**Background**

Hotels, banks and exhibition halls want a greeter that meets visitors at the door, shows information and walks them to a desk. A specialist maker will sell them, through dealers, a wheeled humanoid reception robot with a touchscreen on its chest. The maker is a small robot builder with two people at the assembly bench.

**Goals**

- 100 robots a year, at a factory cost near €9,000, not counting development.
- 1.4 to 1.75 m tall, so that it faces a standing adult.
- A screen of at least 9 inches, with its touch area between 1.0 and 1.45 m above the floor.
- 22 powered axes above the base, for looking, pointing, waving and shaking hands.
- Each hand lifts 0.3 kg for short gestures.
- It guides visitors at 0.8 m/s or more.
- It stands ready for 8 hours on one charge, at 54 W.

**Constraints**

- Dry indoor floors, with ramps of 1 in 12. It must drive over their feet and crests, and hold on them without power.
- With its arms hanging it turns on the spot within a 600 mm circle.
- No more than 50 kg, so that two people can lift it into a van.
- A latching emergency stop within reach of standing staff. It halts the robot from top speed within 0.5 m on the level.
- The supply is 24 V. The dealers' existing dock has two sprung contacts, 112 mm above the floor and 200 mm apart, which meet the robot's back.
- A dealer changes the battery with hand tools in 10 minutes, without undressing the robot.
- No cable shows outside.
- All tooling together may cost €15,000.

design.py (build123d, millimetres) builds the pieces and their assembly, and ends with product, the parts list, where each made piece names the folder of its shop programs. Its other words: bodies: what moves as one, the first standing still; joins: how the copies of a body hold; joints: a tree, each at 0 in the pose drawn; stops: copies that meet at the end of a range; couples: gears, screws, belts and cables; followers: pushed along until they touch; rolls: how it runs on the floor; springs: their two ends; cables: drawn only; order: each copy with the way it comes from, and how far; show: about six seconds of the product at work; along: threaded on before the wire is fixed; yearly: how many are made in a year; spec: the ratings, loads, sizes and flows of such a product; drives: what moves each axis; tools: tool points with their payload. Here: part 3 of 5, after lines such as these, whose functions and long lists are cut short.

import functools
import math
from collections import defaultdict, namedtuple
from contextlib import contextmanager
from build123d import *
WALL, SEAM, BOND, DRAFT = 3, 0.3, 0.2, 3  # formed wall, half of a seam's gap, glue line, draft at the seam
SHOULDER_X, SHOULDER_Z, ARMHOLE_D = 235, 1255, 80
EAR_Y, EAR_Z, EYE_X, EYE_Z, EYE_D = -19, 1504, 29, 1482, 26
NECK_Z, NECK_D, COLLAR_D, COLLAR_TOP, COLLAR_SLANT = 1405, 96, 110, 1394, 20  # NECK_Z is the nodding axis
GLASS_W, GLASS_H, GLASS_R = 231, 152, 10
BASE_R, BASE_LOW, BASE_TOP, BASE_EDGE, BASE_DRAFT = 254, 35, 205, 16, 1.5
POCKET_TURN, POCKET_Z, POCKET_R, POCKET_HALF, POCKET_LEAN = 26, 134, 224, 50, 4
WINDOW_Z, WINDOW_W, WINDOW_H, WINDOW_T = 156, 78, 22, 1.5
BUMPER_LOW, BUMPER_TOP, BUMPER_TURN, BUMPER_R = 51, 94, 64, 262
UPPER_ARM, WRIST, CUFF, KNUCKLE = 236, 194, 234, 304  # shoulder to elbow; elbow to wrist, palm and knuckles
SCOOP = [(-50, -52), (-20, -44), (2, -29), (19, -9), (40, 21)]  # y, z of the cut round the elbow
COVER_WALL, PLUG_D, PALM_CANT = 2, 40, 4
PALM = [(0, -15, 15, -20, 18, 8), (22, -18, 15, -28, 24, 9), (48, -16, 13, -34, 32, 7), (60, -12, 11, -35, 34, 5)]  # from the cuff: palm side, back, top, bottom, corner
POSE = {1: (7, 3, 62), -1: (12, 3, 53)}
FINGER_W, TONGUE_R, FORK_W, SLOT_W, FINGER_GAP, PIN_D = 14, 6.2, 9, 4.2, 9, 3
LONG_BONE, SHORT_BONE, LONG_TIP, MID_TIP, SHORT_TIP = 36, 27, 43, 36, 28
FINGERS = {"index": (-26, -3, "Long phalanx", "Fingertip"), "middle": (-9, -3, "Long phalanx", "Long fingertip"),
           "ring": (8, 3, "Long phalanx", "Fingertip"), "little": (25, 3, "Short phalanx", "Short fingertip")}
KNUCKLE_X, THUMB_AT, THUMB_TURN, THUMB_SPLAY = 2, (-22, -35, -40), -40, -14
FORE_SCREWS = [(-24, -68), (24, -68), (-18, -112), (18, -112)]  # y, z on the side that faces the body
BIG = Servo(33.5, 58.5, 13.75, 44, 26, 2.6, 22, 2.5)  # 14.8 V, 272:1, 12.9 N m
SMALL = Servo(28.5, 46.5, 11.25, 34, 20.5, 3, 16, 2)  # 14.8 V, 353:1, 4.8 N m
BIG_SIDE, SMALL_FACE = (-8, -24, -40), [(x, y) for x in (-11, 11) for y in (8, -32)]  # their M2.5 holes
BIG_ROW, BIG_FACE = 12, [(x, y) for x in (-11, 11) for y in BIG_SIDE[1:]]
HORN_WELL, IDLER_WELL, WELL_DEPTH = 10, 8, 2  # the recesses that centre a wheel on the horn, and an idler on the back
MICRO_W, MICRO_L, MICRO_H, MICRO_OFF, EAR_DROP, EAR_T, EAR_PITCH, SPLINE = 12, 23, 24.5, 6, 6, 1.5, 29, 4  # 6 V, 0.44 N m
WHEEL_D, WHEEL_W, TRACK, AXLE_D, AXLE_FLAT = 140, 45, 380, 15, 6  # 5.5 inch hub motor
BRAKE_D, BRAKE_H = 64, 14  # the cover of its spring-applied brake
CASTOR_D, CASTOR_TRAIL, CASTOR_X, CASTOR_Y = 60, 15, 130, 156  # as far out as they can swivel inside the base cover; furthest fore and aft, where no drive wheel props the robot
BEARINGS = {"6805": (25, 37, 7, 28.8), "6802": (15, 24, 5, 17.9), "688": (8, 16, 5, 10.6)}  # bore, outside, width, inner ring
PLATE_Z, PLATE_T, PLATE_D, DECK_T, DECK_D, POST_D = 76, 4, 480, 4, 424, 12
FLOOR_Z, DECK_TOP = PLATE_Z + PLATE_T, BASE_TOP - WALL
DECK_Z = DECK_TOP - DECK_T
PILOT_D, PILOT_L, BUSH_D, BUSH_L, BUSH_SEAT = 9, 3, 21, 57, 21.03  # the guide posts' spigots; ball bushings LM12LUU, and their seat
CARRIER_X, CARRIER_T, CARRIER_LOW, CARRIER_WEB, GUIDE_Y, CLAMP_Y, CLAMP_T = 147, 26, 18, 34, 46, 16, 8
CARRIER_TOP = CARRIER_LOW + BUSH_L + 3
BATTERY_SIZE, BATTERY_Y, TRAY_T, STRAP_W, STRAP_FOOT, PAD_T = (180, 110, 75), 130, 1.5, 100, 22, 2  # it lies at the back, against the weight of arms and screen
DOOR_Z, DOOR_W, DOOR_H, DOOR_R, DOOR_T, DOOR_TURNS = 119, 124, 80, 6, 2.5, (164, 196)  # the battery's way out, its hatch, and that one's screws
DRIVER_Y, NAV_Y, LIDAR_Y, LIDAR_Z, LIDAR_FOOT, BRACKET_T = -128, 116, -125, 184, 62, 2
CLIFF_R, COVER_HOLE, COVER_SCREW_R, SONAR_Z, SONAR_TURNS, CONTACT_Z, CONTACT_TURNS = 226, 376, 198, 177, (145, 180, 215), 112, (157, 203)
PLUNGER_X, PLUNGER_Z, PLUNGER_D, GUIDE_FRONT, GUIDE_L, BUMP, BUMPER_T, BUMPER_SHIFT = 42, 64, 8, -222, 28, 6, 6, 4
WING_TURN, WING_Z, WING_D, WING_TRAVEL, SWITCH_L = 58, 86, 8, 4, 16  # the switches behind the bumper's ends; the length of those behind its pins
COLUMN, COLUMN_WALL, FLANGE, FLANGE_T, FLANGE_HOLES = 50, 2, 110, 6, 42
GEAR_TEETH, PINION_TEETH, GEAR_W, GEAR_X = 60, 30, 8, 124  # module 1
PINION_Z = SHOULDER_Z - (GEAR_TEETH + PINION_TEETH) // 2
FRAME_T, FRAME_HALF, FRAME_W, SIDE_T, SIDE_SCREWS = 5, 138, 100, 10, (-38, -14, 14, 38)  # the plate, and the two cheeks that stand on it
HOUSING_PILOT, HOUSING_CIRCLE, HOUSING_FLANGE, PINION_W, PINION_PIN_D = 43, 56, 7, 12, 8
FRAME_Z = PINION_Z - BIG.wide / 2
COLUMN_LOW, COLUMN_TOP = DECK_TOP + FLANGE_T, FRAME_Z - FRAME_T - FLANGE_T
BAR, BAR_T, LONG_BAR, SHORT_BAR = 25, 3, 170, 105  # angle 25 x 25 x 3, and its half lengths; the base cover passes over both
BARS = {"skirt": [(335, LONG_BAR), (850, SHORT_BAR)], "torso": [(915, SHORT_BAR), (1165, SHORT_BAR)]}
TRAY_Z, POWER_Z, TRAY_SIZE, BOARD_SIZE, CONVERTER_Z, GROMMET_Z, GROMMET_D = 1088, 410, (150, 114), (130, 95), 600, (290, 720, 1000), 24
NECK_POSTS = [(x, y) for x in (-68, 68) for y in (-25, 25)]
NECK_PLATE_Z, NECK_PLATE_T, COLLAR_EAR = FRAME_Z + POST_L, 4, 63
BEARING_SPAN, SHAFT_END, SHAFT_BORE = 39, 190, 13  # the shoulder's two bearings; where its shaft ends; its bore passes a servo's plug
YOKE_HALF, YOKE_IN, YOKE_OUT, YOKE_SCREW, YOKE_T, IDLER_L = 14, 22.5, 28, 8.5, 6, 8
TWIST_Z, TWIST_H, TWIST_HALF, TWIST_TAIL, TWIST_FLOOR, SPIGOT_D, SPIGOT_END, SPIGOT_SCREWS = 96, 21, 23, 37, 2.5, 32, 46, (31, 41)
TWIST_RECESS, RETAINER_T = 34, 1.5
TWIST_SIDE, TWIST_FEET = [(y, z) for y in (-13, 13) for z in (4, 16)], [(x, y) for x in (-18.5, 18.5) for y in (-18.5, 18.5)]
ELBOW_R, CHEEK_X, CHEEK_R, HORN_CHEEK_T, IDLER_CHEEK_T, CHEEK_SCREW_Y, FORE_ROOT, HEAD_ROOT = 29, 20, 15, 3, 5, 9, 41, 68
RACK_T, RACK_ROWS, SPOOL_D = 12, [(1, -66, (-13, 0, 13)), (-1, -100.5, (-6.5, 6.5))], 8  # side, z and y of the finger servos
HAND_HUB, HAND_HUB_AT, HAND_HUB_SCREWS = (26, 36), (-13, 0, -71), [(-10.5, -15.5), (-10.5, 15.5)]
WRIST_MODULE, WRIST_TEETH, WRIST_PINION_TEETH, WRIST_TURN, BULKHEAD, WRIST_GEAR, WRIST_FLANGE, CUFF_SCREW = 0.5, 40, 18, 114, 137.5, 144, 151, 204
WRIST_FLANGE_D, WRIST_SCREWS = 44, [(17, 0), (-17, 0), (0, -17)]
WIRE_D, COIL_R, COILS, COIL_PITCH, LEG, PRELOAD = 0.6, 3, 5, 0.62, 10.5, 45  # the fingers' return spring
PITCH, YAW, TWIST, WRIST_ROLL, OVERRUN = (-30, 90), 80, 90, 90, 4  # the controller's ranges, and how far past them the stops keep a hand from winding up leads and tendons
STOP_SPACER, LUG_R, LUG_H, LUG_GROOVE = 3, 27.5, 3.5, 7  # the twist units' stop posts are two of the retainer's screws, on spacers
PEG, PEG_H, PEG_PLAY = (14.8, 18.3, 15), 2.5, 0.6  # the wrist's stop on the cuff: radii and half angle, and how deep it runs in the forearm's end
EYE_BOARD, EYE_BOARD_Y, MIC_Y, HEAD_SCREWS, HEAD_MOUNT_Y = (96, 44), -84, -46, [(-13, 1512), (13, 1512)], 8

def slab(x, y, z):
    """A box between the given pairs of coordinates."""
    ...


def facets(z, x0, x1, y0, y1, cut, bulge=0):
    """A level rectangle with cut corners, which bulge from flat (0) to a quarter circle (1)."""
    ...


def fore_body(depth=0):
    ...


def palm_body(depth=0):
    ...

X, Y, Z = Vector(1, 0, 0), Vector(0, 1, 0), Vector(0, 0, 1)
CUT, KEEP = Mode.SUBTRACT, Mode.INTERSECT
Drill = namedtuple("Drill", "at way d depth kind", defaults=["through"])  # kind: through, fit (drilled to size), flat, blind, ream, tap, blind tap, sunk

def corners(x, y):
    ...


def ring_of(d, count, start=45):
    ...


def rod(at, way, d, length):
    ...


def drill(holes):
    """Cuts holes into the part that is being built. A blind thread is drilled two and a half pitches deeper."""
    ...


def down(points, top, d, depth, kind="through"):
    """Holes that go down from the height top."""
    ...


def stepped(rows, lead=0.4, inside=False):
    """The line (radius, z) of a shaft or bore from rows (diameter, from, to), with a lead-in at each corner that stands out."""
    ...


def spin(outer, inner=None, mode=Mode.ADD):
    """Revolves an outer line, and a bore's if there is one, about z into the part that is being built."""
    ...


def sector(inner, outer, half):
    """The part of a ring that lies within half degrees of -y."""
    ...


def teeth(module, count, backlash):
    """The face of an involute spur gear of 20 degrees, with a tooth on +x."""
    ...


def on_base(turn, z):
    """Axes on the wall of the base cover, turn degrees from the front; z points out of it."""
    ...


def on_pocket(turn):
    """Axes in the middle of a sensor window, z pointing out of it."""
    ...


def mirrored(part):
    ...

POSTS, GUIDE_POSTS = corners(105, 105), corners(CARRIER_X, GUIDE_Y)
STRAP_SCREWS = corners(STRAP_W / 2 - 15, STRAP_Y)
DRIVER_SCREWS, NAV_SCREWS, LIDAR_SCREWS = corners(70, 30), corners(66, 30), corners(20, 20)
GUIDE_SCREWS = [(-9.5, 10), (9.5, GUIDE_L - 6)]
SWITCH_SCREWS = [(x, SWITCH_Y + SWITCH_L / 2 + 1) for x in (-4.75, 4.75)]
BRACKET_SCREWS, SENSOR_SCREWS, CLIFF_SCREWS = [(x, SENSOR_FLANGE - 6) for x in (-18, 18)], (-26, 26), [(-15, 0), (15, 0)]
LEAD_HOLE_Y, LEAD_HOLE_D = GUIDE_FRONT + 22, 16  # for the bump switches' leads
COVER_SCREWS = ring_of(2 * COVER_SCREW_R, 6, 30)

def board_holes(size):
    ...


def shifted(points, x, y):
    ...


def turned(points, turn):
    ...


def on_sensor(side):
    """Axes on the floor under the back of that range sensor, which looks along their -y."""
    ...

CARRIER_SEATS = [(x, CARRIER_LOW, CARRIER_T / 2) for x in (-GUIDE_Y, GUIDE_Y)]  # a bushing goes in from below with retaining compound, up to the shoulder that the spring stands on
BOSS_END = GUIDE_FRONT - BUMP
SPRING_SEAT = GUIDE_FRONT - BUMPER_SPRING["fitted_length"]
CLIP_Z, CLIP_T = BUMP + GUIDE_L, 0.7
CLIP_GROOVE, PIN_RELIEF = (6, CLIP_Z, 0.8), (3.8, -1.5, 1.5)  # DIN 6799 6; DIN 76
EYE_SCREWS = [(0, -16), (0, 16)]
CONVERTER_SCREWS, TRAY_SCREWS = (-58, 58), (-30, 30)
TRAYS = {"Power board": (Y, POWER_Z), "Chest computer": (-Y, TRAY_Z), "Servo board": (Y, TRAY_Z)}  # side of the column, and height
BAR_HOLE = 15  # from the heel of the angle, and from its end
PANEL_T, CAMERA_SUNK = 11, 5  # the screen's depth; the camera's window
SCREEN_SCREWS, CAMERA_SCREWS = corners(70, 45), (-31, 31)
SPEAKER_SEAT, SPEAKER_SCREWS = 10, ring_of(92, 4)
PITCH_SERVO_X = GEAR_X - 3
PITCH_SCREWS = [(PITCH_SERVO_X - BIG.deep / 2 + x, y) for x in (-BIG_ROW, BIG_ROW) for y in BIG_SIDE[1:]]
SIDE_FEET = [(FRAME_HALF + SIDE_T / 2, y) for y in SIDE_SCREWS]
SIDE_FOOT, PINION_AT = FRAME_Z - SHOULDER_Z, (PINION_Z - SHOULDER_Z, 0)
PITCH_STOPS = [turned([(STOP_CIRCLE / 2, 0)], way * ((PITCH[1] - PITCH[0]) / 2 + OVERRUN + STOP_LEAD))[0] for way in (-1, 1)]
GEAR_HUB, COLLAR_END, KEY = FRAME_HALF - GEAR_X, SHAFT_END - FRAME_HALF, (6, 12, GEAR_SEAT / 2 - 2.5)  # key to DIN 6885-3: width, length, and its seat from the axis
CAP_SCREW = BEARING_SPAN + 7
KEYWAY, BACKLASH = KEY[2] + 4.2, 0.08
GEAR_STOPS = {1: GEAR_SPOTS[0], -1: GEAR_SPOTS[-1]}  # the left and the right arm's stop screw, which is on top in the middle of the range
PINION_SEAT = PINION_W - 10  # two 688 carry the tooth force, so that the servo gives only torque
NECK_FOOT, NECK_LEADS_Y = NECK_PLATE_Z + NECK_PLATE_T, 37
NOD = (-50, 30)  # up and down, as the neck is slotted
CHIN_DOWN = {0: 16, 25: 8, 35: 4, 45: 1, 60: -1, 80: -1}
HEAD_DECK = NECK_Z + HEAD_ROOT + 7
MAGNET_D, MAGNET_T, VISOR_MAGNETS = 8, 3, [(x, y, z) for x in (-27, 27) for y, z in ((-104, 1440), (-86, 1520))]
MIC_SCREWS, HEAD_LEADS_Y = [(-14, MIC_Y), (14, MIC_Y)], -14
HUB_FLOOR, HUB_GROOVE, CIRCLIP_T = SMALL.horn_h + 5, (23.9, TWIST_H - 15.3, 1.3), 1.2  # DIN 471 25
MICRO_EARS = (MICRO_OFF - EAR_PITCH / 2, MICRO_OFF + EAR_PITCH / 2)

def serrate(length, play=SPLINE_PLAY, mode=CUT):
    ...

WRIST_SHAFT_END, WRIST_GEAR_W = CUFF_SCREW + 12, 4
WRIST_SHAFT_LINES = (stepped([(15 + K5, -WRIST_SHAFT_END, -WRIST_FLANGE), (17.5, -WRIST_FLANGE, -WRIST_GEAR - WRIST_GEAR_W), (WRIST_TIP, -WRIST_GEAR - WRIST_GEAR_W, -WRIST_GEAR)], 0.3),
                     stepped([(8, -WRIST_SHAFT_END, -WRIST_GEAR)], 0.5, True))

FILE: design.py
WRIST_SHAFT_HOLES = [Drill((side * 7.5, 0, -CUFF_SCREW), -X * side, 3, 3.8, "tap") for side in (-1, 1)]


def make_wrist_shaft():
    with BuildPart() as shaft:
        spin(*WRIST_SHAFT_LINES)
        extrude(teeth(WRIST_MODULE, WRIST_TEETH, BACKLASH), WRIST_SHAFT_END, dir=-Z, mode=KEEP)
        drill(WRIST_SHAFT_HOLES)
    return shaft.part


def make_wrist_pinion():
    with BuildPart() as pinion:
        extrude(teeth(WRIST_MODULE, WRIST_PINION_TEETH, BACKLASH), WRIST_GEAR_W, dir=Z)
        serrate(WRIST_GEAR_W)
    return pinion.part


def forearm_half(side, screwed):
    """Half of a forearm's cover; the one that faces the body has the screws, the other their inserts."""
    outside, inside, track = fore_body(), fore_body(COVER_WALL), sector(PEG[0] / 2, PEG[1] + PEG_PLAY, PEG[2] + WRIST_ROLL + OVERRUN)
    with BuildPart() as half:
        add(outside)
        with BuildPart(mode=CUT):
            add(inside)
            add([rod((side * RACK_T / 2, y, z), X * side, 9, 40) for y, z in FORE_SCREWS] + [slab((-40, 40), (-40, 40), (-WRIST - 5, 6 - WRIST))], mode=CUT)
        add(slab((side * 0.1, side * 60), (-60, 60), (-300, 60)), mode=KEEP)
        with BuildSketch(Plane.YZ):
            with BuildLine():
                Spline(*SCOOP)
                Polyline(SCOOP[-1], (60, 40), (-60, 40), SCOOP[0])
            make_face()
        extrude(amount=50, both=True, mode=CUT)
        add(rod((0, 0, 0.6 - WRIST_FLANGE), -Z, WRIST_FLANGE_D + 0.6, 5.2), mode=CUT)  # clears the wrist housing's flange
        extrude(Pos(0, 0, -WRIST) * track, PEG_H + PEG_PLAY, dir=Z, mode=CUT)
        drill(down([(0, 0)], 8 - WRIST, 28.3, 9) + ([Drill((side * x, y, z), X * side, d, 40) for y, z in FORE_SCREWS for x, d in ((0, 3.4), (RACK_T / 2 + 3, 6))] if screwed else
                                                     [Drill((side * RACK_T / 2, y, z), X * side, 4, 8) for y, z in FORE_SCREWS]))
    return half.part


def make_left_outer_forearm():
    return forearm_half(1, False)


def make_left_inner_forearm():
    return forearm_half(-1, True)


def make_right_outer_forearm():
    return forearm_half(-1, False)


def make_right_inner_forearm():
    return forearm_half(1, True)


# ================================================================ hands; a finger points down z, bends about y, and its palm side is -x
CANT = Pos(0, 0, -CUFF) * Rot(-PALM_CANT, 0, 0)
KNUCKLES = {name: Pos(KNUCKLE_X, 0, CUFF - KNUCKLE) * Rot(splay, 0, 0) * Pos(0, y, 0) for name, (y, splay, *_) in FINGERS.items()}
KNUCKLES["thumb"] = Pos(THUMB_AT) * Rot(THUMB_SPLAY, 0, 0) * Rot(0, 0, THUMB_TURN)
TENDON_X, LEG_FLOOR, SLOT_END = -4, COIL_R + WIRE_D / 2, LEG + 1
HATCH, HATCH_X, HATCH_SCREWS = ((-14, 21), (-49, -12)), -12, [(15, -19), (-0.5, -42)]
THUMB_ROOT, CUFF_SEAT = (-5, -11, -9), 20


def tongue(place):
    """Adds the tongue that the next segment turns on, at those axes. Its square corner stops that segment when it is straight."""
    half = FORK_W / 2 - 0.2
    add([place * s for s in (rod((0, -half, 0), Y, 2 * TONGUE_R - 0.6, 2 * half), slab((-TONGUE_R, TONGUE_R), (-half, half), (0, FINGER_GAP + 2)), slab((TONGUE_R / 2, TONGUE_R), (-half, half), (-TONGUE_R, 0)))])
    add([place * s for s in (slab((-10, LEG_FLOOR), (-SLOT_W / 2, SLOT_W / 2), (0, SLOT_END)), slab((-10, LEG_FLOOR + 0.5), (-SLOT_W / 2, SLOT_W / 2), (-8, 3)),
                             rod((0, -10, 0), Y, PIN_D + 0.35, 20))], mode=CUT)


def segment(length, tip):
    half = FINGER_W / 2
    with BuildPart() as bone:
        with BuildSketch(Plane.XY.offset(half)):
            RectangleRounded(FINGER_W, FINGER_W, 4)
        extrude(amount=-half - (length - 14 if tip else length - FINGER_GAP))
        if tip:
            for z, thick, wide, corner in ((14, FINGER_W, FINGER_W, 4), (0, FINGER_W - 3.5, FINGER_W - 2, 4)):
                with BuildSketch(Plane.XY.offset(z - length)):
                    RectangleRounded(thick, wide, corner)
            loft()
        fillet(bone.edges().group_by(Axis.Z)[0], 3 if tip else 1.5)
        with BuildSketch(Plane.XZ):
            Circle(half + 0.1)
            Rectangle(30, 60, align=(Align.CENTER, Align.MAX))
        extrude(amount=10, both=True, mode=KEEP)
        if not tip:
            tongue(Pos(0, 0, -length))
        add([slab((-10, 10), (-FORK_W / 2, FORK_W / 2), (-TONGUE_R - 0.05, 10)), slab((-10, LEG_FLOOR), (-SLOT_W / 2, SLOT_W / 2), (-SLOT_END, 0))], mode=CUT)
        drill([Drill((0, -10, 0), Y, PIN_D, 20), Drill((TENDON_X, 0, 0), -Z, 1.8, SLOT_END + 6 if tip else length - 8)]
              + [Drill((-10, 0, -SLOT_END - 5.5), X, 4, 8)] * tip)  # a pocket for the tendon's knot
    return bone.part


def make_long_phalanx():
    return segment(LONG_BONE, False)


def make_short_phalanx():
    return segment(SHORT_BONE, False)


def make_long_fingertip():
    return segment(LONG_TIP, True)


def make_fingertip():
    return segment(MID_TIP, True)


def make_short_fingertip():
    return segment(SHORT_TIP, True)


COIL_W = COILS * COIL_PITCH


def make_finger_spring():
    with BuildPart() as spring:
        with BuildSketch(Plane.XZ):  # the coils are drawn as a ring
            Circle(COIL_R + WIRE_D / 2 + 0.02)
            Circle(COIL_R - WIRE_D / 2 - 0.02, mode=CUT)
        extrude(amount=(COIL_W + WIRE_D) / 2 + 0.03, both=True)
        add([rod((COIL_R, -way * COIL_W / 2, 0), Z * way, WIRE_D, LEG) for way in (-1, 1)])
    return spring.part


@functools.cache
def make_left_palm():
    outside, inside, half, peg = palm_body(), palm_body(2.5), FINGER_W / 2 + 0.2, sector(*PEG)
    with BuildPart() as palm:
        add(outside)
        add(Solid.make_loft([KNUCKLES["thumb"] * facets(FINGER_GAP, -half, half, -half, half, 4, 1), Pos(-8, -11, 0) * Rot(0, 0, THUMB_TURN) * facets(-1, -6, 6, -6, 6, 3, 1)]))
        with BuildPart(mode=CUT):
            add(inside)
            add(slab((-30, 30), (-50, 50), (-PALM[-1][0] + 6, -3)), mode=KEEP)
            add([rod((HATCH_X, y, z), X, 7.5, 30) for y, z in HATCH_SCREWS], mode=CUT)
        with BuildSketch(Plane.YZ.offset(HATCH_X)):
            with Locations((sum(HATCH[0]) / 2, sum(HATCH[1]) / 2)):
                RectangleRounded(*(b - a for a, b in HATCH), 5)
        extrude(amount=-10, mode=CUT)
        for place in KNUCKLES.values():
            tongue(place)
        mouth = (KNUCKLES["thumb"] * Pos(TENDON_X, 0, SLOT_END - 1)).position
        add([KNUCKLES[name] * rod((TENDON_X, 0, 5), Z, 2.4, 14) for name in FINGERS] + [rod(mouth, Vector(THUMB_ROOT) - mouth, 2.4, (Vector(THUMB_ROOT) - mouth).length)], mode=CUT)
        drill([Drill((HATCH_X, y, z), X, 4, 8) for y, z in HATCH_SCREWS])
    with BuildPart() as hand:
        add(CANT * palm.part)
        add(Solid.make_loft([facets(-WRIST - 1, -21, 21, -22, 22, 8), facets(5 - CUFF, -20, 19, -21, 20, 8), facets(-CUFF - 2, -16.5, 15.5, -21, 19, 8.5)], ruled=True))
        add(rod((0, 0, 1 - WRIST), -Z, 17.7, 3))  # bears on the wrist bearing's inner ring
        extrude(Pos(0, 0, PEG_H - WRIST) * peg, PEG_H + 2, dir=-Z)
        drill(down([(0, 0)], 1 - WRIST, 15.15, WRIST_SHAFT_END + 2 - WRIST) + down([(0, 0)], -WRIST, 11, CUFF - WRIST + 6)
              + [Drill((side * x, 0, -CUFF_SCREW), X * side, d, 30) for side in (-1, 1) for x, d in ((0, 3.4), (CUFF_SEAT, 6.2))])
    return hand.part


def make_right_palm():
    return mirrored(make_left_palm())


@functools.cache
def make_left_palm_hatch():
    outside = palm_body()
    with BuildPart() as hatch:
        with BuildSketch(Plane.YZ.offset(HATCH_X)):
            with Locations((sum(HATCH[0]) / 2, sum(HATCH[1]) / 2)):
                RectangleRounded(*(b - a - 0.4 for a, b in HATCH), 4.8)
        extrude(amount=-10)
        add(outside, mode=KEEP)
        drill([Drill((x, y, z), -X, d, 10) for y, z in HATCH_SCREWS for x, d in ((HATCH_X, 3.4), (HATCH_X - 2.5, 6.2))])
    return hatch.part


def make_right_palm_hatch():
    return mirrored(make_left_palm_hatch())


# ================================================================ bought parts, drawn simply
HEADS = {"Screw": {2: (3.8, 2, 1.5), 2.5: (4.5, 2.5, 2), 3: (5.5, 3, 2.5), 4: (7, 4, 3), 5: (8.5, 5, 4), 6: (10, 6, 5)},  # across, high, key
         "Button screw": {2.5: (4.7, 1.4, 1.5), 3: (5.7, 1.65, 2), 4: (7.6, 2.2, 2.5), 5: (9.5, 2.75, 3), 6: (10.5, 3.3, 4)},
         "Flange screw": {2: (5.5, 1.6, 1.3), 6: (13.6, 3.3, 4)}, "Sunk screw": {3: (6.7, 1.86, 2)}, "Tapping screw": {2.2: (4.2, 1.8, 1.4), 2.9: (5.5, 2.4, 2)}}
STANDARDS = {"Screw": "ISO4762", "Button screw": "ISO7380", "Sunk screw": "ISO10642", "Tapping screw": "TAPPING"}

def size_of(name):
    """Kind, diameter and length of a screw or insert, from its name."""
    kind, _, size = name.rpartition(" ")
    return kind, *map(float, size.lstrip("M").split("x"))


def make_screw(name):
    kind, d, length = size_of(name)
    across, high, key = HEADS[kind][d]
    tip = [(0.15 * d, -length), (d / 2, 0.8 * d - length)] if kind == "Tapping screw" else [(0.38 * d, -length), (d / 2, 0.12 * d - length)]
    head = {"Screw": [(d / 2, 0), (across / 2, 0), (across / 2, 0.9 * high), (0.46 * across, high)], "Sunk screw": [(d / 2, -high), (across / 2, 0)],
            "Flange screw": [(d / 2, 0), (across / 2, 0), (across / 2, 0.3 * high), (0.37 * across, 0.36 * high), (0.3 * across, 0.75 * high), (0.2 * across, high)]}.get(
        kind, [(d / 2, 0), (across / 2, 0), (across / 2, 0.15 * high), (0.4 * across, 0.62 * high), (0.25 * across, high)])
    with BuildPart() as screw:
        spin(tip + head)
        with BuildSketch(Plane.XY.offset(head[-1][1])):
            RegularPolygon(key / 2, 6, major_radius=False)
        extrude(amount=-0.55 * high, mode=CUT)
    return screw.part


def sleeve(*rows, bore=0):
    """A round part from rows (diameter, from, to)."""
    with BuildPart() as part:
        spin([(d / 2, z) for d, a, b in rows for z in (a, b)], [(bore / 2, rows[0][1]), (bore / 2, rows[-1][2])])
    return part.part


def make_insert(name):
    _, d, length = size_of(name)
    return sleeve((d + 1, -length, 0), bore=d)


def make_nut(d, flats, high):
    with BuildPart() as nut:
        with BuildSketch():
            RegularPolygon(flats / 2, 6, major_radius=False)
            Circle(d / 2, mode=CUT)
        extrude(amount=high)
    return nut.part


def make_ring(size, outer):
    bore, outside, wide, inner = BEARINGS[size]
    with BuildPart() as ring:
        spin(*(stepped([(d, 0, wide)], 0.3, inside) for d, inside in zip((outside, inner + 0.4) if outer else (inner, bore), (False, True))))
    return ring.part


def make_clip():
    with BuildPart() as clip:
        with BuildSketch():
            Circle(6)
            Circle(CLIP_GROOVE[0] / 2, mode=CUT)
            Rectangle(8, 5.3, align=(Align.MIN, Align.CENTER), mode=CUT)
        extrude(amount=CLIP_T)
    return clip.part


def make_circlip():
    with BuildPart() as clip:
        with BuildSketch():  # its lugs are left off
            Circle(HUB_GROOVE[0] / 2 + 2.4)
            Circle(HUB_GROOVE[0] / 2, mode=CUT)
            Rectangle(HUB_GROOVE[0], 3, align=(Align.MIN, Align.CENTER), mode=CUT)
        extrude(amount=CIRCLIP_T)
    return clip.part


def make_key():
    with BuildPart() as key:
        with BuildSketch():
            SlotOverall(KEY[1], KEY[0])
        extrude(amount=4)
    return key.part


def unit(size, holes=(), corner=2, extra=()):
    """A bought box of that size on z = 0, with whatever stands out of it, and its holes."""
    with BuildPart() as box:
        with BuildSketch():
            RectangleRounded(*size[:2], corner)
        extrude(amount=size[2])
        if extra:
            add(list(extra))
        if holes:
            drill(holes)
    return box.part


def servo_holes(servo):
    idler = [Drill((0, 0, WELL_DEPTH - servo.deep), Z, 3, 6)]
    if servo is BIG:
        return idler + down(BIG_FACE, 0, 2.5, 5.5) + [Drill((side * BIG.wide / 2, y, z - BIG.deep / 2), -X * side, 2.5, 6) for side in (-1, 1) for y in BIG_SIDE for z in (-BIG_ROW, BIG_ROW)]
    return idler + [Drill((x, y, z), way, 2.5, 6.5) for x, y in SMALL_FACE for z, way in ((0, -Z), (-SMALL.deep, Z))]


def make_servo(servo):
    """The case; its output is on z, and its two bus sockets are in the tail."""
    with BuildPart() as case:
        with BuildSketch():
            with Locations((0, servo.nose - servo.long / 2)):
                RectangleRounded(servo.wide, servo.long, 2.5)
        extrude(amount=-servo.deep)
        add([slab((x - 2.5, x + 2.5), (servo.nose - servo.long, servo.nose - servo.long + 6), (-servo.deep / 2 - 5, -servo.deep / 2 + 5)) for x in (-6, 6)], mode=CUT)
        drill(servo_holes(servo) + down([(0, 0)], 0, servo.horn_d + 0.7, 3.6) + down([(0, 0)], 0, 10.06, 18) + [Drill((0, 0, -servo.deep), Z, IDLER_WELL + 0.05, WELL_DEPTH)])
    return case.part


def horn_holes(servo):
    return down(ring_of(servo.circle, 4), servo.horn_h, servo.screw, servo.horn_h + 3)


def make_horn(servo):
    with BuildPart() as horn:
        spin([(5, -17.95), (5, -3), (servo.horn_d / 2, -3), (servo.horn_d / 2, servo.horn_h)])
        drill(horn_holes(servo) + down([(0, 0)], servo.horn_h, HORN_WELL, WELL_DEPTH))
    return horn.part


def make_micro_servo():
    with BuildPart() as case:
        add(slab((MICRO_OFF - MICRO_L / 2, MICRO_OFF + MICRO_L / 2), (-MICRO_W / 2, MICRO_W / 2), (-MICRO_H, 0)))
        with BuildSketch(Plane.XY.offset(-EAR_DROP)):
            with Locations((MICRO_OFF, 0)):
                RectangleRounded(EAR_PITCH + 4.5, MICRO_W - 1, 3)
        extrude(amount=EAR_T)
        drill(down([(x, 0) for x in MICRO_EARS], 0, 2.4, EAR_DROP) + down([(0, 0)], 0, 5.56, 9))
    return case.part


MICRO_HOLES = down([(0, 0)], 4.3, 2, 7)


def make_micro_output():
    with BuildPart() as shaft:
        add(rod((0, 0, -8.95), Z, 5.5, 9.45))
        serrate(4.3, 0, Mode.ADD)
        drill(MICRO_HOLES)
    return shaft.part


HUB_FACE = TRACK / 2 - WHEEL_W / 2


def make_hub_stator():
    """z runs outward along the axle, from the middle of the robot."""
    with BuildPart() as stator:
        spin([(d / 2, z) for d, a, b in ((AXLE_D, CARRIER_X - 18, CARRIER_X + CARRIER_T / 2), (22, CARRIER_X + CARRIER_T / 2, HUB_FACE + 2), (100, HUB_FACE + 2, HUB_FACE + 34), (20, HUB_FACE + 34, HUB_FACE + 41)) for z in (a, b)])
        add(slab((-10, 10), (-10, -AXLE_FLAT), (0, CARRIER_X + CARRIER_T / 2)), mode=CUT)
    return stator.part


def make_hub_wheel():
    with BuildPart() as wheel:
        add(rod((0, 0, HUB_FACE), Z, WHEEL_D, WHEEL_W))
        fillet(wheel.edges().filter_by(GeomType.CIRCLE), 9)
        add(rod((0, 0, HUB_FACE + WHEEL_W), Z, BRAKE_D, BRAKE_H))
        drill([Drill((0, 0, HUB_FACE), Z, 100.1, 34.1), Drill((0, 0, HUB_FACE), Z, 20.06, 41.05)])
    return wheel.part


def make_castor_stem():
    return sleeve((12, -14, -4), (44, -4, 0), (10, 0, 17))


def make_castor_fork():
    axle = CASTOR_D / 2 - PLATE_Z
    with BuildPart() as fork:
        with BuildSketch(Plane.YZ) as side:
            Polygon((-17, -8), (17, -8), (CASTOR_TRAIL + 10, axle - 7), (CASTOR_TRAIL - 7, axle - 7), align=None)
            fillet(side.vertices().group_by(Axis.Y)[0], 5)
        extrude(amount=14, both=True)
        add(slab((-11.3, 11.3), (-50, 50), (-80, -13)), mode=CUT)
        add([rod((0, 0, -13), Z, 44, 8.95), rod((-14, CASTOR_TRAIL, axle), X, 8, 28)])
        drill(down([(0, 0)], 0, 12.06, 15))
    return fork.part


def make_castor_wheel():
    with BuildPart() as wheel:
        add(rod((-11, 0, 0), X, CASTOR_D, 22))
        fillet(wheel.edges().filter_by(GeomType.CIRCLE), 6)
        drill([Drill((-11, 0, 0), X, 8.06, 22)])
    return wheel.part


def make_battery():
    end = BATTERY_SIZE[0] / 2
    return unit(BATTERY_SIZE, corner=6, extra=[slab((end, end + 12), (-8, 8), (52, 62))])  # its plug faces the hatch


def make_wheel_driver():
    return unit((150, 97, 3), down(DRIVER_SCREWS, 3, 4.5, 3), 3, [slab((-63, 63), (-48.5, 48.5), (3, 31))])


def make_navigation_computer():
    return unit((144, 76, 2), down(NAV_SCREWS, 2, 4.5, 2), 3, [slab((-59, 59), (-38, 38), (2, 44))])


def make_converter():
    return unit((44, 128, 3), down([(0, y) for y in CONVERTER_SCREWS], 3, 4.5, 3), 4, [slab((-22, 22), (-50, 50), (3, 24))] + [slab((x - 1, x + 1), (-50, 50), (24, 32)) for x in range(-20, 21, 8)])


def make_chest_computer():
    return unit((*BOARD_SIZE, 1.6), down(board_holes(BOARD_SIZE), 2, 3.2, 3), 3, [slab((-25, 25), (-22, 28), (1.6, 16)), slab((-48, 48), (-47.5, -30), (1.6, 15))])


LIDAR_HOLES = [Drill((x, y, 0), Z, 3, 8) for x, y in LIDAR_SCREWS]


def make_lidar():
    with BuildPart() as lidar:
        spin([(38, 0), (38, 20), (35, 21), (35, 39), (33, 41)])
        drill(LIDAR_HOLES)
    return lidar.part


RANGE_HOLES = [Drill((x, 0, 0), Z, 3, 7) for x in SENSOR_SCREWS]


def make_range_sensor():
    return unit((62, 18, 13), RANGE_HOLES, 4, [rod((x, 0, 13), Z, 12, 2) for x in (-18, 18)])


def make_sonar():
    return sleeve((16, -18, 0), (20, 0, 2))


def make_cliff_sensor():
    return unit((38, 14, 2), down(CLIFF_SCREWS, 2, 3.4, 2), 3, [slab((-10, 10), (-7, 7), (2, 12)), rod((0, 0, 0), -Z, 10, 2)])


def make_bump_switch():
    return unit((20, SWITCH_L, 6.4), down([(x, 1) for x, _ in SWITCH_SCREWS], 6.4, 2.4, 6.4) + [Drill((0, -SWITCH_L / 2, 3.2), Y, 3.1, BUMP + 6.5)], 1)


def make_switch_plunger():
    return sleeve((3, 0, BUMP + 7))


WING_GAP = BUMPER_R - BUMPER_T - BASE_R + (WING_Z - BASE_LOW) * math.tan(math.radians(BASE_DRAFT)) + BUMPER_SHIFT * math.cos(math.radians(WING_TURN)) - 0.1


def make_wing_switch():
    with BuildPart() as switch:
        add([rod((0, 0, 0), -Z, WING_D, 16), rod((0, 0, 0), Z, WING_D + 3, 1)])
        drill(down([(0, 0)], 1, 3.1, WING_TRAVEL + 7))
    return switch.part


def make_hand_hub():
    long, wide = HAND_HUB
    return unit((long, wide, 1.6), down(HAND_HUB_SCREWS, 1.6, 2.4, 1.6), 2, [slab((6 - long / 2, long / 2), (2 - wide / 2, wide / 2 - 2), (1.6, 6.5))])


SCREEN_HOLES = [Drill((x, y, -PANEL_T), Z, 3, 6) for x, y in SCREEN_SCREWS]


def make_touchscreen():
    with BuildPart() as screen:
        with BuildSketch():
            RectangleRounded(GLASS_W, GLASS_H, GLASS_R)
        extrude(amount=-2)
        with BuildSketch():
            RectangleRounded(GLASS_W - 9, GLASS_H - 9, 4)
        extrude(amount=-PANEL_T)
        drill(SCREEN_HOLES)
    return screen.part


def make_camera():
    return unit((70, 20, 2), down([(x, 0) for x in CAMERA_SCREWS], 2, 2.4, 2), 3, [slab((-26, 26), (-9, 9), (-9, 0))] + [rod((x, 0, 2), Z, 10, 6) for x in (-14, 0, 14)])


def make_speaker():
    with BuildPart() as speaker:
        with BuildSketch():
            RectangleRounded(78, 78, 8)
        extrude(amount=-2)
        spin([(24, -36), (24, -21), (20, -21), (36, -2)])
        spin([(9, -11), (33, 0)], mode=CUT)
        drill(down(SPEAKER_SCREWS, 0, 3.2, 2))
    return speaker.part


def make_microphones():
    with BuildPart() as array:
        add(rod((0, 0, 0), Z, 52, 1.6))
        add([rod((x, y, 1.6), Z, 6, 3) for x, y in ring_of(42, 4)])
        drill(down([(x, 0) for x, _ in MIC_SCREWS], 2, 3.4, 3))
    return array.part


def make_stop_button():
    with BuildPart() as button:
        spin([(d / 2, z) for d, a, b in ((19, -42, -12), (22, -12, 0), (29, 0, 6), (20, 6, 15)) for z in (a, b)] + [(20, 15), (20, 22), (16, 27), (8, 29)])
    return button.part


def make_rocker():
    with BuildPart() as rocker:
        add([slab((-10.5, 10.5), (-7.5, 7.5), (0, 2)), slab((-9.5, 9.5), (-6.35, 6.35), (-11, 0)), slab((-3.9, 3.9), (-2.4, 2.4), (-17, -11))])
        with BuildSketch(Plane.XZ):
            Polygon((-8.3, 2), (8.3, 2), (8.3, 5), (-8.3, 3), align=None)
        extrude(amount=5, both=True)
    return rocker.part


# ================================================================ where everything goes, in the order of assembly
PLACES, BODIES = defaultdict(list), defaultdict(list, frame=[])
JOINS, JOINTS, STOPS, COUPLES, FOLLOWERS, SPRINGS, DRIVES, TOOLS, WHEELS, CABLES = ([] for _ in range(10))
STEPS = [[]]


def facing(at, way, x=None):
    """Axes at that point whose z looks that way."""
    return Location(Plane(at, x_dir=x, z_dir=way))


def numbers(v):
    return [round(c, 4) for c in v]


class Link:
    """A body, and the axes in which its pieces are placed."""

    def __init__(self, body, place=Location()):
        self.body, self.place = body, place

    def within(self, place=Location(), body=None):
        return Link(body or self.body, self.place * place)

    def at(self, *point):
        return numbers((self.place * Pos(*point)).position)

    def way(self, way):
        return numbers((self.place * Pos(way)).position - self.place.position)

    def add(self, piece, place=Location()):
        PLACES[piece].append(self.place * place)
        BODIES[self.body].append(f"{piece}-{len(PLACES[piece])}")
        return BODIES[self.body][-1]

    def step(self, copies, way=None, travel=40):
        STEPS[-1].append({"put": copies, **({"from": self.way(way), "travel": travel} if way else {})})
        return copies

    def put(self, piece, place=Location(), way=None, travel=40, on=None, by=None):
        """One copy comes from that way; it may be joined on another."""
        copy, = self.step([self.add(piece, place)], way, travel)
        JOINS.extend([[copy, on, by]] * bool(on))
        return copy

    def screw(self, piece, spots, way, into=None, sunk=0, by="press"):
        """Screws, nuts or inserts at the spots, which come from that way; inserts are melted into nylon, and glued into resin."""
        travel = size_of(piece)[2] + 3 + sunk if "x" in piece.split()[-1] else 22
        copies = self.step([self.add(piece, facing(spot, way)) for spot in spots], way, travel)
        JOINS.extend([copy, into, by] for copy in copies if into)
        return copies

    @contextmanager
    def aside(self, name, way, travel):
        """What is put meanwhile is built aside, and then comes from that way."""
        STEPS.append([])
        yield
        done = STEPS.pop()
        STEPS[-1].append({"group": name, "steps": done})
        self.step(["@" + name], way, travel)

    def joint(self, name, moves, axis, span=None, kind="hinge", **more):
        """A joint from this body to another, at that one's origin and about its axis."""
        JOINTS.append({"name": name, "type": kind, "on": self.body, "moves": moves.body, "at": moves.at(0, 0, 0), "axis": moves.way(axis), **({"range": list(span)} if span else {}), **more})

    def bearing(self, size, place, way, seat, other, pressed="outer"):
        """One ring of a ball bearing is pressed home on this body; gives the other ring, which goes with the other body."""
        free = "inner" if pressed == "outer" else "outer"
        rings = [self.add(f"Bearing {size} {pressed} ring", place), self.within(body=other.body).add(f"Bearing {size} {free} ring", place)]
        self.step(rings, way, 25)
        JOINS.append([rings[0], seat, "press"])
        return rings[1]

    def servo(self, kind, place, output, way=None, travel=40, turn=0):
        """A servo's case on this body, and its output on the other."""
        return self.step([self.add(f"{kind} servo", place), self.within(body=output.body).add(f"{kind} servo output", place * Rot(0, 0, turn))], way, travel)


def lead(d, *legs, finish="black rubber", liner=0):
    """A cable along the corners that the legs (a link and its points) give, with bends of over three diameters, or of its liner's."""
    route = [(link.body, Vector(link.at(*point))) for link, *points in legs for point in points]
    runs = [b - a for (_, a), (_, b) in zip(route, route[1:])]
    points = [(*route[0], runs[0])]
    for (body, corner), before, after in zip(route[1:], runs, runs[1:]):
        back = max(d, liner) * max(3.1 * math.tan(math.radians(before.get_angle(after)) / 2), 1)
        points += [(body, corner - before.normalized() * back, before), (body, corner + after.normalized() * back, after)]
    points.append((*route[-1], runs[-1]))
    CABLES.append({"d": d, "finish": finish, "through": [[body, numbers(at), numbers(way.normalized())] for body, at, way in points]})


def drive(joint, by, peak, speed, rated=None, **more):
    """A servo's peak is its stall torque, and it holds a fifth of that all day. The arms' payload is a short-time duty, which each servo ends by its own temperature."""
    DRIVES.append({"joint": joint, "by": by, "rated": rated or round(peak / 5, 2), "peak": peak, "speed": speed, **more})


def level(points, z):
    return [(x, y, z) for x, y in points]


def sideways(points, x):
    return [(x, y, z) for y, z in points]


frame = Link("frame", Rot(0, 0, -90))
SIDES = {1: "left", -1: "right"}
BAY = frame.within(Pos(0, BATTERY_Y, FLOOR_Z) * Rot(0, 0, 90))  # x points to the hatch


def fit_chassis():
    plate = frame.put("Chassis plate", Pos(0, 0, PLATE_Z))
    frame.put("Small grommet", Pos(0, LEAD_HOLE_Y, FLOOR_Z), Z, 15, plate, "snap")
    for k, (x, y) in enumerate(corners(CASTOR_X, CASTOR_Y), 1):
        fork = frame.within(Pos(x, y, PLATE_Z), f"castor {k}")
        wheel = fork.within(Pos(0, CASTOR_TRAIL, CASTOR_D / 2 - PLATE_Z), f"castor wheel {k}")
        parts = frame.step([fork.within(body="frame").add("Castor stem"), fork.add("Castor fork"), wheel.add("Castor wheel")], -Z, 25)
        frame.joint(f"castor {k}", fork, Z, slack=True)
        fork.joint(f"castor wheel {k}", wheel, X)
        WHEELS.append([f"castor wheel {k}", parts[2]])
    frame.screw("Lock nut M10", level(corners(CASTOR_X, CASTOR_Y), FLOOR_Z), Z)
    frame.step([frame.add("Post", Pos(x, y, FLOOR_Z)) for x, y in POSTS], Z)
    frame.screw("Screw M6x16", level(POSTS, PLATE_Z), -Z)
    frame.step([frame.add("Guide post", Pos(x, y, FLOOR_Z)) for x, y in GUIDE_POSTS], Z)

    for side, name in SIDES.items():
        axle = frame.within(Rot(0, 0, 90 - 90 * side) * facing((0, 0, WHEEL_D / 2), X, Y))  # z outward along the axle, y up
        carrier = axle.within(Pos(0, 0, CARRIER_X - CARRIER_T / 2), f"{name} carrier")
        wheel = axle.within(Pos(0, 0, TRACK / 2), f"{name} wheel")
        with carrier.aside(f"{name} carrier", Y, 130):
            block = carrier.put("Wheel carrier")
            for seat in CARRIER_SEATS:
                carrier.put("Guide bush", facing(seat, Y), -Y, BUSH_L + 3, block, "glue")
        motor = axle.step([axle.within(body=carrier.body).add("Hub motor stator"), axle.within(body=wheel.body).add("Hub motor wheel")], -Y, 130)
        clamp = carrier.put("Axle clamp", facing((0, -AXLE_FLAT, CARRIER_T / 2), -Y, X), -Y, 20, motor[0], "clamp")
        carrier.screw("Screw M5x20", [(x, -AXLE_FLAT - CLAMP_T, CARRIER_T / 2) for x in (-CLAMP_Y, CLAMP_Y)], -Y)
        for x in (-GUIDE_Y, GUIDE_Y):
            seat = (x, CARRIER_TOP, CARRIER_T / 2)
            spring = carrier.within(body="frame").put("Ride spring", facing(seat, Y), Y, 90)
            SPRINGS.append({"copy": spring, "from": [carrier.body, carrier.at(*seat)], "to": ["frame", [*carrier.at(*seat)[:2], DECK_Z]]})
        travel = (FLOOR_Z - WHEEL_D / 2 - CARRIER_LOW, PLATE_Z - WHEEL_D / 2 + AXLE_FLAT)
        frame.joint(f"{name} suspension", carrier, Y, travel, "slide", holds_by="load")
        STOPS.extend({"joint": f"{name} suspension", "at": at, "between": [copy, plate]} for at, copy in zip(travel, (block, clamp)))
        carrier.joint(f"{name} wheel", wheel, Z * side)
        drive(f"{name} wheel", motor, 12, 816, rated=5, brake=True)
        WHEELS.append([f"{name} wheel", motor[1]])

    frame.screw("Flange screw M6x12", level(GUIDE_POSTS, PLATE_Z), -Z)  # the guide posts are screwed tight with the carriers on them

    BAY.put("Battery tray", way=Z, travel=130)
    with BAY.aside("battery strap", Z, 130):
        BAY.put("Battery pad", Pos(0, 0, TRAY_T + BATTERY_SIZE[2] - 1), -Z, 80, BAY.put("Battery strap", Pos(0, 0, TRAY_T)), "glue")
    BAY.screw("Screw M4x8", level(STRAP_SCREWS, 2 * TRAY_T), Z)
    for side in SIDES:
        cliff = frame.within(Rot(0, 0, side * POCKET_TURN) * Pos(0, -CLIFF_R, FLOOR_Z))
        cliff.put("Cliff sensor", way=Z)
        cliff.screw("Screw M3x6", level(CLIFF_SCREWS, 2), Z)
    frame.put("Wheel driver", Pos(0, DRIVER_Y, FLOOR_Z), Z, 130)
    frame.screw("Screw M4x8", level(shifted(DRIVER_SCREWS, 0, DRIVER_Y), FLOOR_Z + 3), Z)

    guides = []
    for side, name in SIDES.items():
        guide = frame.within(Pos(side * PLUNGER_X, GUIDE_FRONT, PLUNGER_Z))
        plunger = guide.within(facing((0, CLIP_Z + 6 - BUMP, 0), Y), f"{name} bump switch")
        with guide.aside(f"{name} bumper guide", -Z, 30):
            guides.append(guide.put("Bumper guide"))
            switch = guide.step([guide.add("Bump switch", Pos(0, SWITCH_SCREWS[0][1] - 1, -3.2)), plunger.add("Bump switch plunger")], -Z, 20)
            guide.screw("Tapping screw 2.2x13", level(SWITCH_SCREWS, -3.2), -Z)
        guide.screw("Screw M3x25", level(GUIDE_SCREWS, -10), -Z)
        frame.joint(f"{name} bump switch", plunger, Z, (0, BUMP + 1.5), "slide")
        FOLLOWERS.append({"joint": f"{name} bump switch", "between": [switch[1], f"Bumper pin-{len(guides)}"], "toward": -1})

    with frame.aside("deck", Z, 40):
        deck = frame.put("Deck", Pos(0, 0, DECK_Z))
        for spot in level(corners(FLANGE_HOLES, FLANGE_HOLES), DECK_Z):
            frame.put("Clinch nut M6", facing(spot, -Z), -Z, 10, deck, "press")
        lidar = frame.within(Pos(0, LIDAR_Y, LIDAR_Z))
        with lidar.aside("lidar", -Z, 40):
            lidar.put("Lidar bracket")
            lidar.put("Lidar", way=Z)
            lidar.screw("Screw M3x8", level(LIDAR_SCREWS, -2), -Z)
        lidar.screw("Screw M4x6", level(corners(LIDAR_FOOT, 16), DECK_Z - LIDAR_Z - 2), -Z)
        for side, name in SIDES.items():
            bracket = frame.within(on_sensor(side) * Pos(0, 0, DECK_Z))
            with bracket.aside(f"{name} range sensor", -Z, 20):
                bracket.put("Sensor bracket")
                bracket.put("Range sensor", facing((0, 0, WINDOW_Z - DECK_Z), -Y, X), -Y)
                bracket.screw("Screw M3x8", [(x, 2, WINDOW_Z - DECK_Z) for x in SENSOR_SCREWS], Y)
            bracket.screw("Screw M4x6", level(BRACKET_SCREWS, -2), -Z)
    frame.screw("Flange screw M6x12", level(GUIDE_POSTS, DECK_TOP), Z)
    frame.screw("Button screw M6x12", level(POSTS, DECK_TOP), Z)
    frame.put("Navigation computer", Pos(0, NAV_Y, DECK_TOP), Z)
    frame.screw("Screw M4x6", level(shifted(NAV_SCREWS, 0, NAV_Y), DECK_TOP + 2), Z)
    return guides


def fit_base_cover(guides):
    """The battery and its plug lie behind a hatch with two screws; the fuses are on the column, behind the skirt's back."""
    with frame.aside("base cover", Z, FRAME_Z):
        cover = frame.put("Base cover")
        for turn in (-POCKET_TURN, POCKET_TURN):
            frame.within(on_pocket(turn)).put("Sensor window", Pos(0, 0, 0.1), Z, 40, cover, "glue")
        for turn in SONAR_TURNS:
            frame.within(on_base(turn, SONAR_Z)).put("Sonar", Location(), Z, 25, cover, "glue")
        for turn in CONTACT_TURNS:
            wall = frame.within(on_base(turn, CONTACT_Z))
            wall.put("Dock contact", way=Z, travel=20)
            wall.screw("Washer M6", [(0, 0, -WALL - 0.07)], -Z)
            wall.screw("Nut M6", [(0, 0, -WALL - 1.67)], -Z)
        for turn in DOOR_TURNS:
            frame.within(on_base(turn, DOOR_Z)).screw("Rivet nut M4", [(0, 0, -0.02)], Z, cover, by="crimp")
        for side, name in SIDES.items():
            wall = frame.within(on_base(side * WING_TURN, WING_Z))
            plunger = wall.within(facing((0, 0, WING_GAP), -Z), f"{name} wing switch")
            switch = wall.step([wall.add("Wing switch"), plunger.add("Wing switch plunger")], Z, 20)
            JOINS.append([switch[0], cover, "glue"])
            frame.joint(plunger.body, plunger, Z, (0, WING_TRAVEL), "slide")
            FOLLOWERS.append({"joint": plunger.body, "between": [switch[1], "Bumper-1"], "toward": -1})
    frame.screw("Button screw M4x8", level(COVER_SCREWS, BASE_TOP), Z)
    BAY.put("Battery", Pos(0, 0, TRAY_T), X, 220)
    frame.put("Battery hatch", way=Y)
    for turn in DOOR_TURNS:
        frame.within(on_base(turn, DOOR_Z)).screw("Button screw M4x12", [(0, 0, DOOR_T)], Z)

    bumper = frame.within(body="bumper")
    with bumper.aside("bumper", -Y, 130):
        strip = bumper.put("Bumper")
        bumper.screw("Insert M5x10", [(x, BOSS_END, PLUNGER_Z) for x in (PLUNGER_X, -PLUNGER_X)], Y, strip)
        for x in (PLUNGER_X, -PLUNGER_X):
            bumper.put("Bumper pin", facing((x, BOSS_END, PLUNGER_Z), Y), Y, 12)
            spring = frame.put("Bumper spring", facing((x, SPRING_SEAT, PLUNGER_Z), Y), Y, 70)
            SPRINGS.append({"copy": spring, "from": ["bumper", frame.at(x, SPRING_SEAT, PLUNGER_Z)], "to": ["frame", frame.at(x, GUIDE_FRONT, PLUNGER_Z)]})
    clips = [bumper.put("E-clip", facing((x, GUIDE_FRONT + GUIDE_L, PLUNGER_Z), Y, Z), -Z, 15, f"Bumper pin-{k}", "snap") for k, x in enumerate((PLUNGER_X, -PLUNGER_X), 1)]
    frame.joint("bumper", bumper.within(Pos(0, GUIDE_FRONT, PLUNGER_Z)), Y, (0, BUMP), "slide")  # it also swings a little in its guides
    STOPS.extend([{"joint": "bumper", "at": 0, "between": [clips[0], guides[0]]}, {"joint": "bumper", "at": BUMP, "between": [strip, guides[0]]}])


def on_tray(board, above=0):
    """Axes on the column under that board, z pointing away from it and y up."""
    way, z = TRAYS[board]
    return frame.within(facing(way * (COLUMN / 2 + above) + Z * z, way, Z.cross(way)))


def fit_column():
    with frame.aside("column", Z, 60):
        tube = frame.put("Column", Pos(0, 0, COLUMN_LOW))
        frame.put("Foot flange", Pos(0, 0, DECK_TOP), -Z, 20, tube, "weld")  # MIG fillets
        frame.put("Top flange", Pos(0, 0, COLUMN_TOP), Z, 20, tube, "weld")
        for z, half in BARS["skirt"] + BARS["torso"]:
            frame.put("Hem bar" if half == LONG_BAR else "Cross bar", facing((0, -COLUMN / 2, z - BAR_HOLE), -Y, X), -Y, 60, tube, "weld")
    frame.screw("Screw M6x16", level(corners(FLANGE_HOLES, FLANGE_HOLES), COLUMN_LOW), Z)
    for way, converter in ((X, "Servo converter"), (-X, "Logic converter")):
        face = frame.within(facing(way * (COLUMN / 2), way, Z.cross(way)))
        for z in GROMMET_Z:
            face.put("Grommet", Pos(0, z, 0), Z, 15, tube, "snap")
        face.screw("Rivet nut M4", [(0, CONVERTER_Z + z, 0) for z in CONVERTER_SCREWS], Z, tube, by="crimp")
        face.put(converter, Pos(0, CONVERTER_Z, 0), Z)
        face.screw("Screw M4x12", [(0, CONVERTER_Z + z, 3) for z in CONVERTER_SCREWS], Z)
    for board in TRAYS:
        face = on_tray(board)
        face.screw("Rivet nut M4", [(0, y, 0) for y in TRAY_SCREWS], Z, tube, by="crimp")
        with face.aside(f"{board.lower()} tray", Z, 50):
            tray = face.put("Board tray")
            for x, y in board_holes(BOARD_SIZE):
                face.put("Standoff M3x8", Pos(x, y, 0), -Z, 12, tray, "press")
        face.screw("Button screw M4x12", [(0, y, 2) for y in TRAY_SCREWS], Z)
        face.put(board, Pos(0, 0, 8), Z)
        face.screw("Screw M3x6", level(board_holes(BOARD_SIZE), 9.6), Z)


def limb(side):
    """The bodies of one arm, in the axes that their pieces are drawn in."""
    name, (forward, twist, bend) = SIDES[side], POSE[side]
    pitched = frame.place * Pos(side * SHOULDER_X, 0, SHOULDER_Z) * Rot(-forward, 0, 0)
    outward = pitched * Rot(0, 0, 90 - 90 * side)
    elbow = pitched * Pos(0, 0, -UPPER_ARM) * Rot(0, 0, -side * twist)
    fore = elbow * Rot(-bend, 0, 0)
    return [Link(f"{name} {body}", place) for body, place in (("shoulder", outward), ("upper arm", outward), ("elbow", elbow), ("forearm", fore), ("hand", fore))]


def fit_shoulder(side):
    """The pitch unit: a servo turns the hollow shaft through a spur pair."""
    name, forward, shoulder = SIDES[side], POSE[side][0], limb(side)[0]
    outward = frame.within(Rot(0, 0, 90 - 90 * side))
    cheek = outward.within(facing((FRAME_HALF, 0, SHOULDER_Z), X, Z))
    shaft = cheek.within(Rot(0, 0, -side * forward), shoulder.body)
    with cheek.aside(f"{name} shoulder cheek", X, 20):
        cheek.put("Pinion pin", Pos(*PINION_AT, 0), -Z, 15, cheek.put("Shoulder cheek"), "press")
        cheek.screw("Stop screw M5x8", level(PITCH_STOPS, 0), -Z)
    outward.screw("Screw M5x16", level(SIDE_FEET, FRAME_Z - FRAME_T), -Z)
    with cheek.aside(f"{name} shoulder housing", Z, 20):
        housing = cheek.put("Shoulder housing")
        rings = [cheek.bearing("6805", Pos(0, 0, z), way, housing, shaft) for z, way in ((0, -Z), (BEARING_SPAN - 7, Z))]
    cheek.screw("Screw M4x16", level(ring_of(HOUSING_CIRCLE, 4), SIDE_T + HOUSING_FLANGE), Z)
    spindle = shaft.put("Shoulder shaft", way=Z, travel=70)
    JOINS.extend([ring, spindle, "press"] for ring in rings)
    shaft.put("Key", facing((KEY[2], 0, -GEAR_HUB / 2), X, Z), X, 45)
    with shaft.aside(f"{name} shoulder gear", -Z, 30):
        gear = shaft.put("Shoulder gear", Pos(0, 0, -GEAR_HUB))
        shaft.screw("Stop screw M5x8", [(*GEAR_STOPS[side], GEAR_W - GEAR_HUB)], Z)
    shaft.screw("Shaft nut M20", [(0, 0, -GEAR_HUB)], -Z)
    motor = outward.within(facing((PITCH_SERVO_X, 0, PINION_Z), X, -Z))
    turn = 180 / PINION_TEETH + side * forward * GEAR_TEETH / PINION_TEETH
    rotor = motor.within(Rot(0, 0, turn), f"{name} shoulder pinion")
    with motor.aside(f"{name} pitch servo", -Z, 20):
        servo = motor.servo("Large", Location(), rotor, turn=turn)
        with rotor.aside(rotor.body, Z, 20):
            pinion = rotor.put("Shoulder pinion", Pos(0, 0, BIG.horn_h))
            for z in (PINION_SEAT, PINION_SEAT + 5):
                rotor.bearing("688", Pos(0, 0, BIG.horn_h + z), Z, pinion, frame)
        rotor.screw("Button screw M2.5x16", level(ring_of(BIG.circle, 4), BIG.horn_h + PINION_W), Z)
    outward.screw("Screw M2.5x10", level(PITCH_SCREWS, FRAME_Z - FRAME_T), -Z)
    shaft.put("Shoulder cap", way=Z, travel=25)
    shaft.screw("Screw M3x8", [(-20, 0, CAP_SCREW)], -X, sunk=20)
    frame.joint(f"{name} shoulder pitch", shoulder, X * -side, [end - forward for end in PITCH])
    frame.joint(f"{name} shoulder pinion", rotor, Z * -side)
    COUPLES.append({"follows": f"{name} shoulder pinion", "drive": f"{name} shoulder pitch", "ratio": -GEAR_TEETH / PINION_TEETH, "between": [pinion, gear]})
    drive(f"{name} shoulder pitch", servo, 24.5, 60)


def fit_twist(fixed, turning, front):
    """A servo, two bearings and a hub; z runs toward what is turned, and front is the sign of y at the stop posts. The upper arms and the neck share it."""
    fixed.put("Twist housing")
    servo = fixed.servo("Small", Location(), turning, -Z, 20, (fixed.place.inverse() * turning.place).orientation.Z)
    fixed.screw("Button screw M2.5x8", level(SMALL_FACE, TWIST_FLOOR), Z)
    with turning.aside(f"{turning.body} hub", Z, 25):
        hub = turning.put("Twist hub")
        for z in (7, 14):
            turning.bearing("6805", Pos(0, 0, TWIST_H - z), -Z, hub, fixed, "inner")
        turning.put("Circlip", Pos(0, 0, TWIST_H - 14 - CIRCLIP_T), -Z, 6, hub, "snap")
    turning.screw("Screw M2x10", level(ring_of(SMALL.circle, 4), HUB_FLOOR), Z)
    fixed.put("Bearing retainer", Pos(0, 0, TWIST_H), Z, 30)
    posts = [(x, y) for x, y in TWIST_FEET if y * front > 0]
    fixed.screw("Button screw M3x6", level(turned(posts, 180), TWIST_H + RETAINER_T), Z)
    fixed.screw("Stop spacer", level(posts, TWIST_H + RETAINER_T), Z)
    fixed.screw("Screw M3x10", level(posts, TWIST_H + RETAINER_T + STOP_SPACER), Z)
    return servo


def fit_hinge(fixed, swinging, halves, hub_face):
    """A servo between two halves that close round a twist hub; the elbows and the neck share it. The limb goes on down z."""
    horn = fixed.put(halves[0][0], halves[0][1], X, 35)
    servo = fixed.servo("Small", facing((SMALL.deep / 2, 0, 0), X, -Y), swinging, -X, 40, (fixed.place.inverse() * swinging.place).orientation.X)
    fixed.put(halves[1][0], halves[1][1], -X, 35)
    for way in (X, -X):
        fixed.screw("Screw M3x8", sideways([(0, hub_face - z) for z in SPIGOT_SCREWS], way.X * (CHEEK_X - 0.4)), way, sunk=25)
        fixed.screw("Screw M2.5x8", sideways([(y, -z) for y, z in SMALL_FACE if z < 0], way.X * (CHEEK_X - 0.4)), way, sunk=25)
    return servo


def fit_idler(fixed, at, way):
    """The pin is a sliding fit in its bearing, so that no press bears on the servo."""
    fixed.put("Idler pin", facing(at, way), way, 35)
    fixed.screw("Sunk screw M3x16", [Vector(at) + way * (IDLER_L + 1.5)], way, sunk=20)


def cheek_faces(swinging):
    return [swinging.within(facing(way * CHEEK_X, way, Z.cross(way))) for way in (X, -X)]


def fit_cheeks(fixed, swinging, kind):
    """One cheek goes on the servo's horn, the other on an idler bearing across from it."""
    horn, idler = cheek_faces(swinging)
    horn.put(f"{kind} horn cheek", way=-Y, travel=75)
    horn.screw("Screw M2x8", level(ring_of(SMALL.circle, 4), HORN_CHEEK_T), Z, sunk=25)
    with idler.aside(f"{swinging.body} idler cheek", -Y, 75):
        idler.bearing("688", Location(), Z, idler.put(f"{kind} idler cheek"), fixed)
    fit_idler(fixed, (-SMALL.deep / 2, 0, 0), -X)


def fit_root(swinging, root, carrier=None):
    """Melts the cheeks' inserts into a carrier or, later, screws the cheeks to it."""
    spots = [(y, -root) for y in (-CHEEK_SCREW_Y, CHEEK_SCREW_Y)]
    for face, thick in zip(cheek_faces(swinging), (HORN_CHEEK_T, IDLER_CHEEK_T)):
        if carrier:
            face.screw("Insert M4x8", level(spots, 0), Z, carrier)
        else:
            face.screw(f"Button screw M4x{thick + 7}", level(spots, thick), Z)

def fit_head():
    foot = frame.within(Pos(0, 0, NECK_FOOT))
    with foot.aside("neck plate", Z, 45):
        plate = frame.put("Neck plate", Pos(0, 0, NECK_PLATE_Z))
        frame.put("Small grommet", Pos(0, NECK_LEADS_Y, NECK_FOOT), Z, 15, plate, "snap")
        with foot.aside("neck yaw unit", Z, 45):
            yaw = fit_twist(foot, foot.within(body="neck"), -1)
        foot.screw("Screw M3x10", level(TWIST_FEET, -NECK_PLATE_T), -Z)
    frame.screw("Button screw M6x12", level(NECK_POSTS, NECK_FOOT), Z)
    flip = Rot(180, 0, 0)
    neck, head = frame.within(Pos(0, 0, NECK_Z) * flip, "neck"), frame.within(body="head")
    swing = neck.within(body="head")
    nod = fit_hinge(neck, swing, [("Left neck half", flip), ("Right neck half", flip)], NECK_Z - NECK_FOOT)
    fit_cheeks(neck, swing, "Head")
    for turn, half in ((0, "Left neck half-1"), (180, "Right neck half-1")):
        neck.within(flip * Rot(0, 0, turn)).put("Neck plug", Location(), X, 12, half, "glue")
    foot.put("Neck collar", way=Z, travel=170)
    foot.screw("Screw M4x8", [(x, 0, 4) for x in (-COLLAR_EAR, COLLAR_EAR)], Z)
    with head.aside("head carrier", Z, 30):
        carrier = head.put("Head carrier")
        head.screw("Insert M3x6", [(x, EYE_BOARD_Y, EYE_Z + z) for x, z in EYE_SCREWS], -Y, carrier)
        head.screw("Insert M3x4", level(MIC_SCREWS, HEAD_DECK), Z, carrier)
        fit_root(swing, HEAD_ROOT, carrier)
    fit_root(swing, HEAD_ROOT)
    head.put("Microphone array", Pos(0, MIC_Y, HEAD_DECK), Z)
    head.screw("Screw M3x5", level(MIC_SCREWS, HEAD_DECK + 1.6), Z)
    with head.aside("head shell", Z, 160):
        shell = head.put("Head shell")
        head.screw("Insert M4x8", [(x, HEAD_MOUNT_Y, z) for x, z in HEAD_SCREWS], -Y, shell, by="glue")
        holding = head.screw("Visor magnet", [Vector(at) + Y * MAGNET_T for at in VISOR_MAGNETS], -Y, shell, by="glue")
    head.screw("Screw M4x14", [(x, HEAD_MOUNT_Y - 6, z) for x, z in HEAD_SCREWS], -Y)
    head.put("Eye board", facing((0, EYE_BOARD_Y, EYE_Z), -Y, X), -Y, 40)
    head.screw("Screw M3x6", [(x, EYE_BOARD_Y - 1.6, EYE_Z + z) for x, z in EYE_SCREWS], -Y)
    with head.aside("visor", -Y, 120):
        visor = head.put("Visor")
        head.put("Eye lens", Location(), Y, 30, visor, "glue")
        held = head.screw("Visor magnet", [Vector(at) - Y * MAGNET_T for at in VISOR_MAGNETS], Y, visor, by="glue")
    JOINS.extend([*pair, "magnet"] for pair in zip(held, holding))
    frame.joint("neck yaw", foot.within(body="neck"), Z, (-YAW, YAW))
    neck.joint("neck pitch", swing, X, (NOD[0], CHIN_DOWN[0]))
    drive("neck yaw", yaw, 4.8, 60)
    drive("neck pitch", nod, 4.8, 45)


BONES = {"Long phalanx": LONG_BONE, "Short phalanx": SHORT_BONE}
DIGITS = {**{name: row[2:] for name, row in FINGERS.items()}, "thumb": ("Long phalanx", "Fingertip")}
CURL, SPOOL_RATIO, TENDON_D, LINER_D = 80, 3.6, 0.5, 1.5  # each knuckle takes up 11 mm of tendon
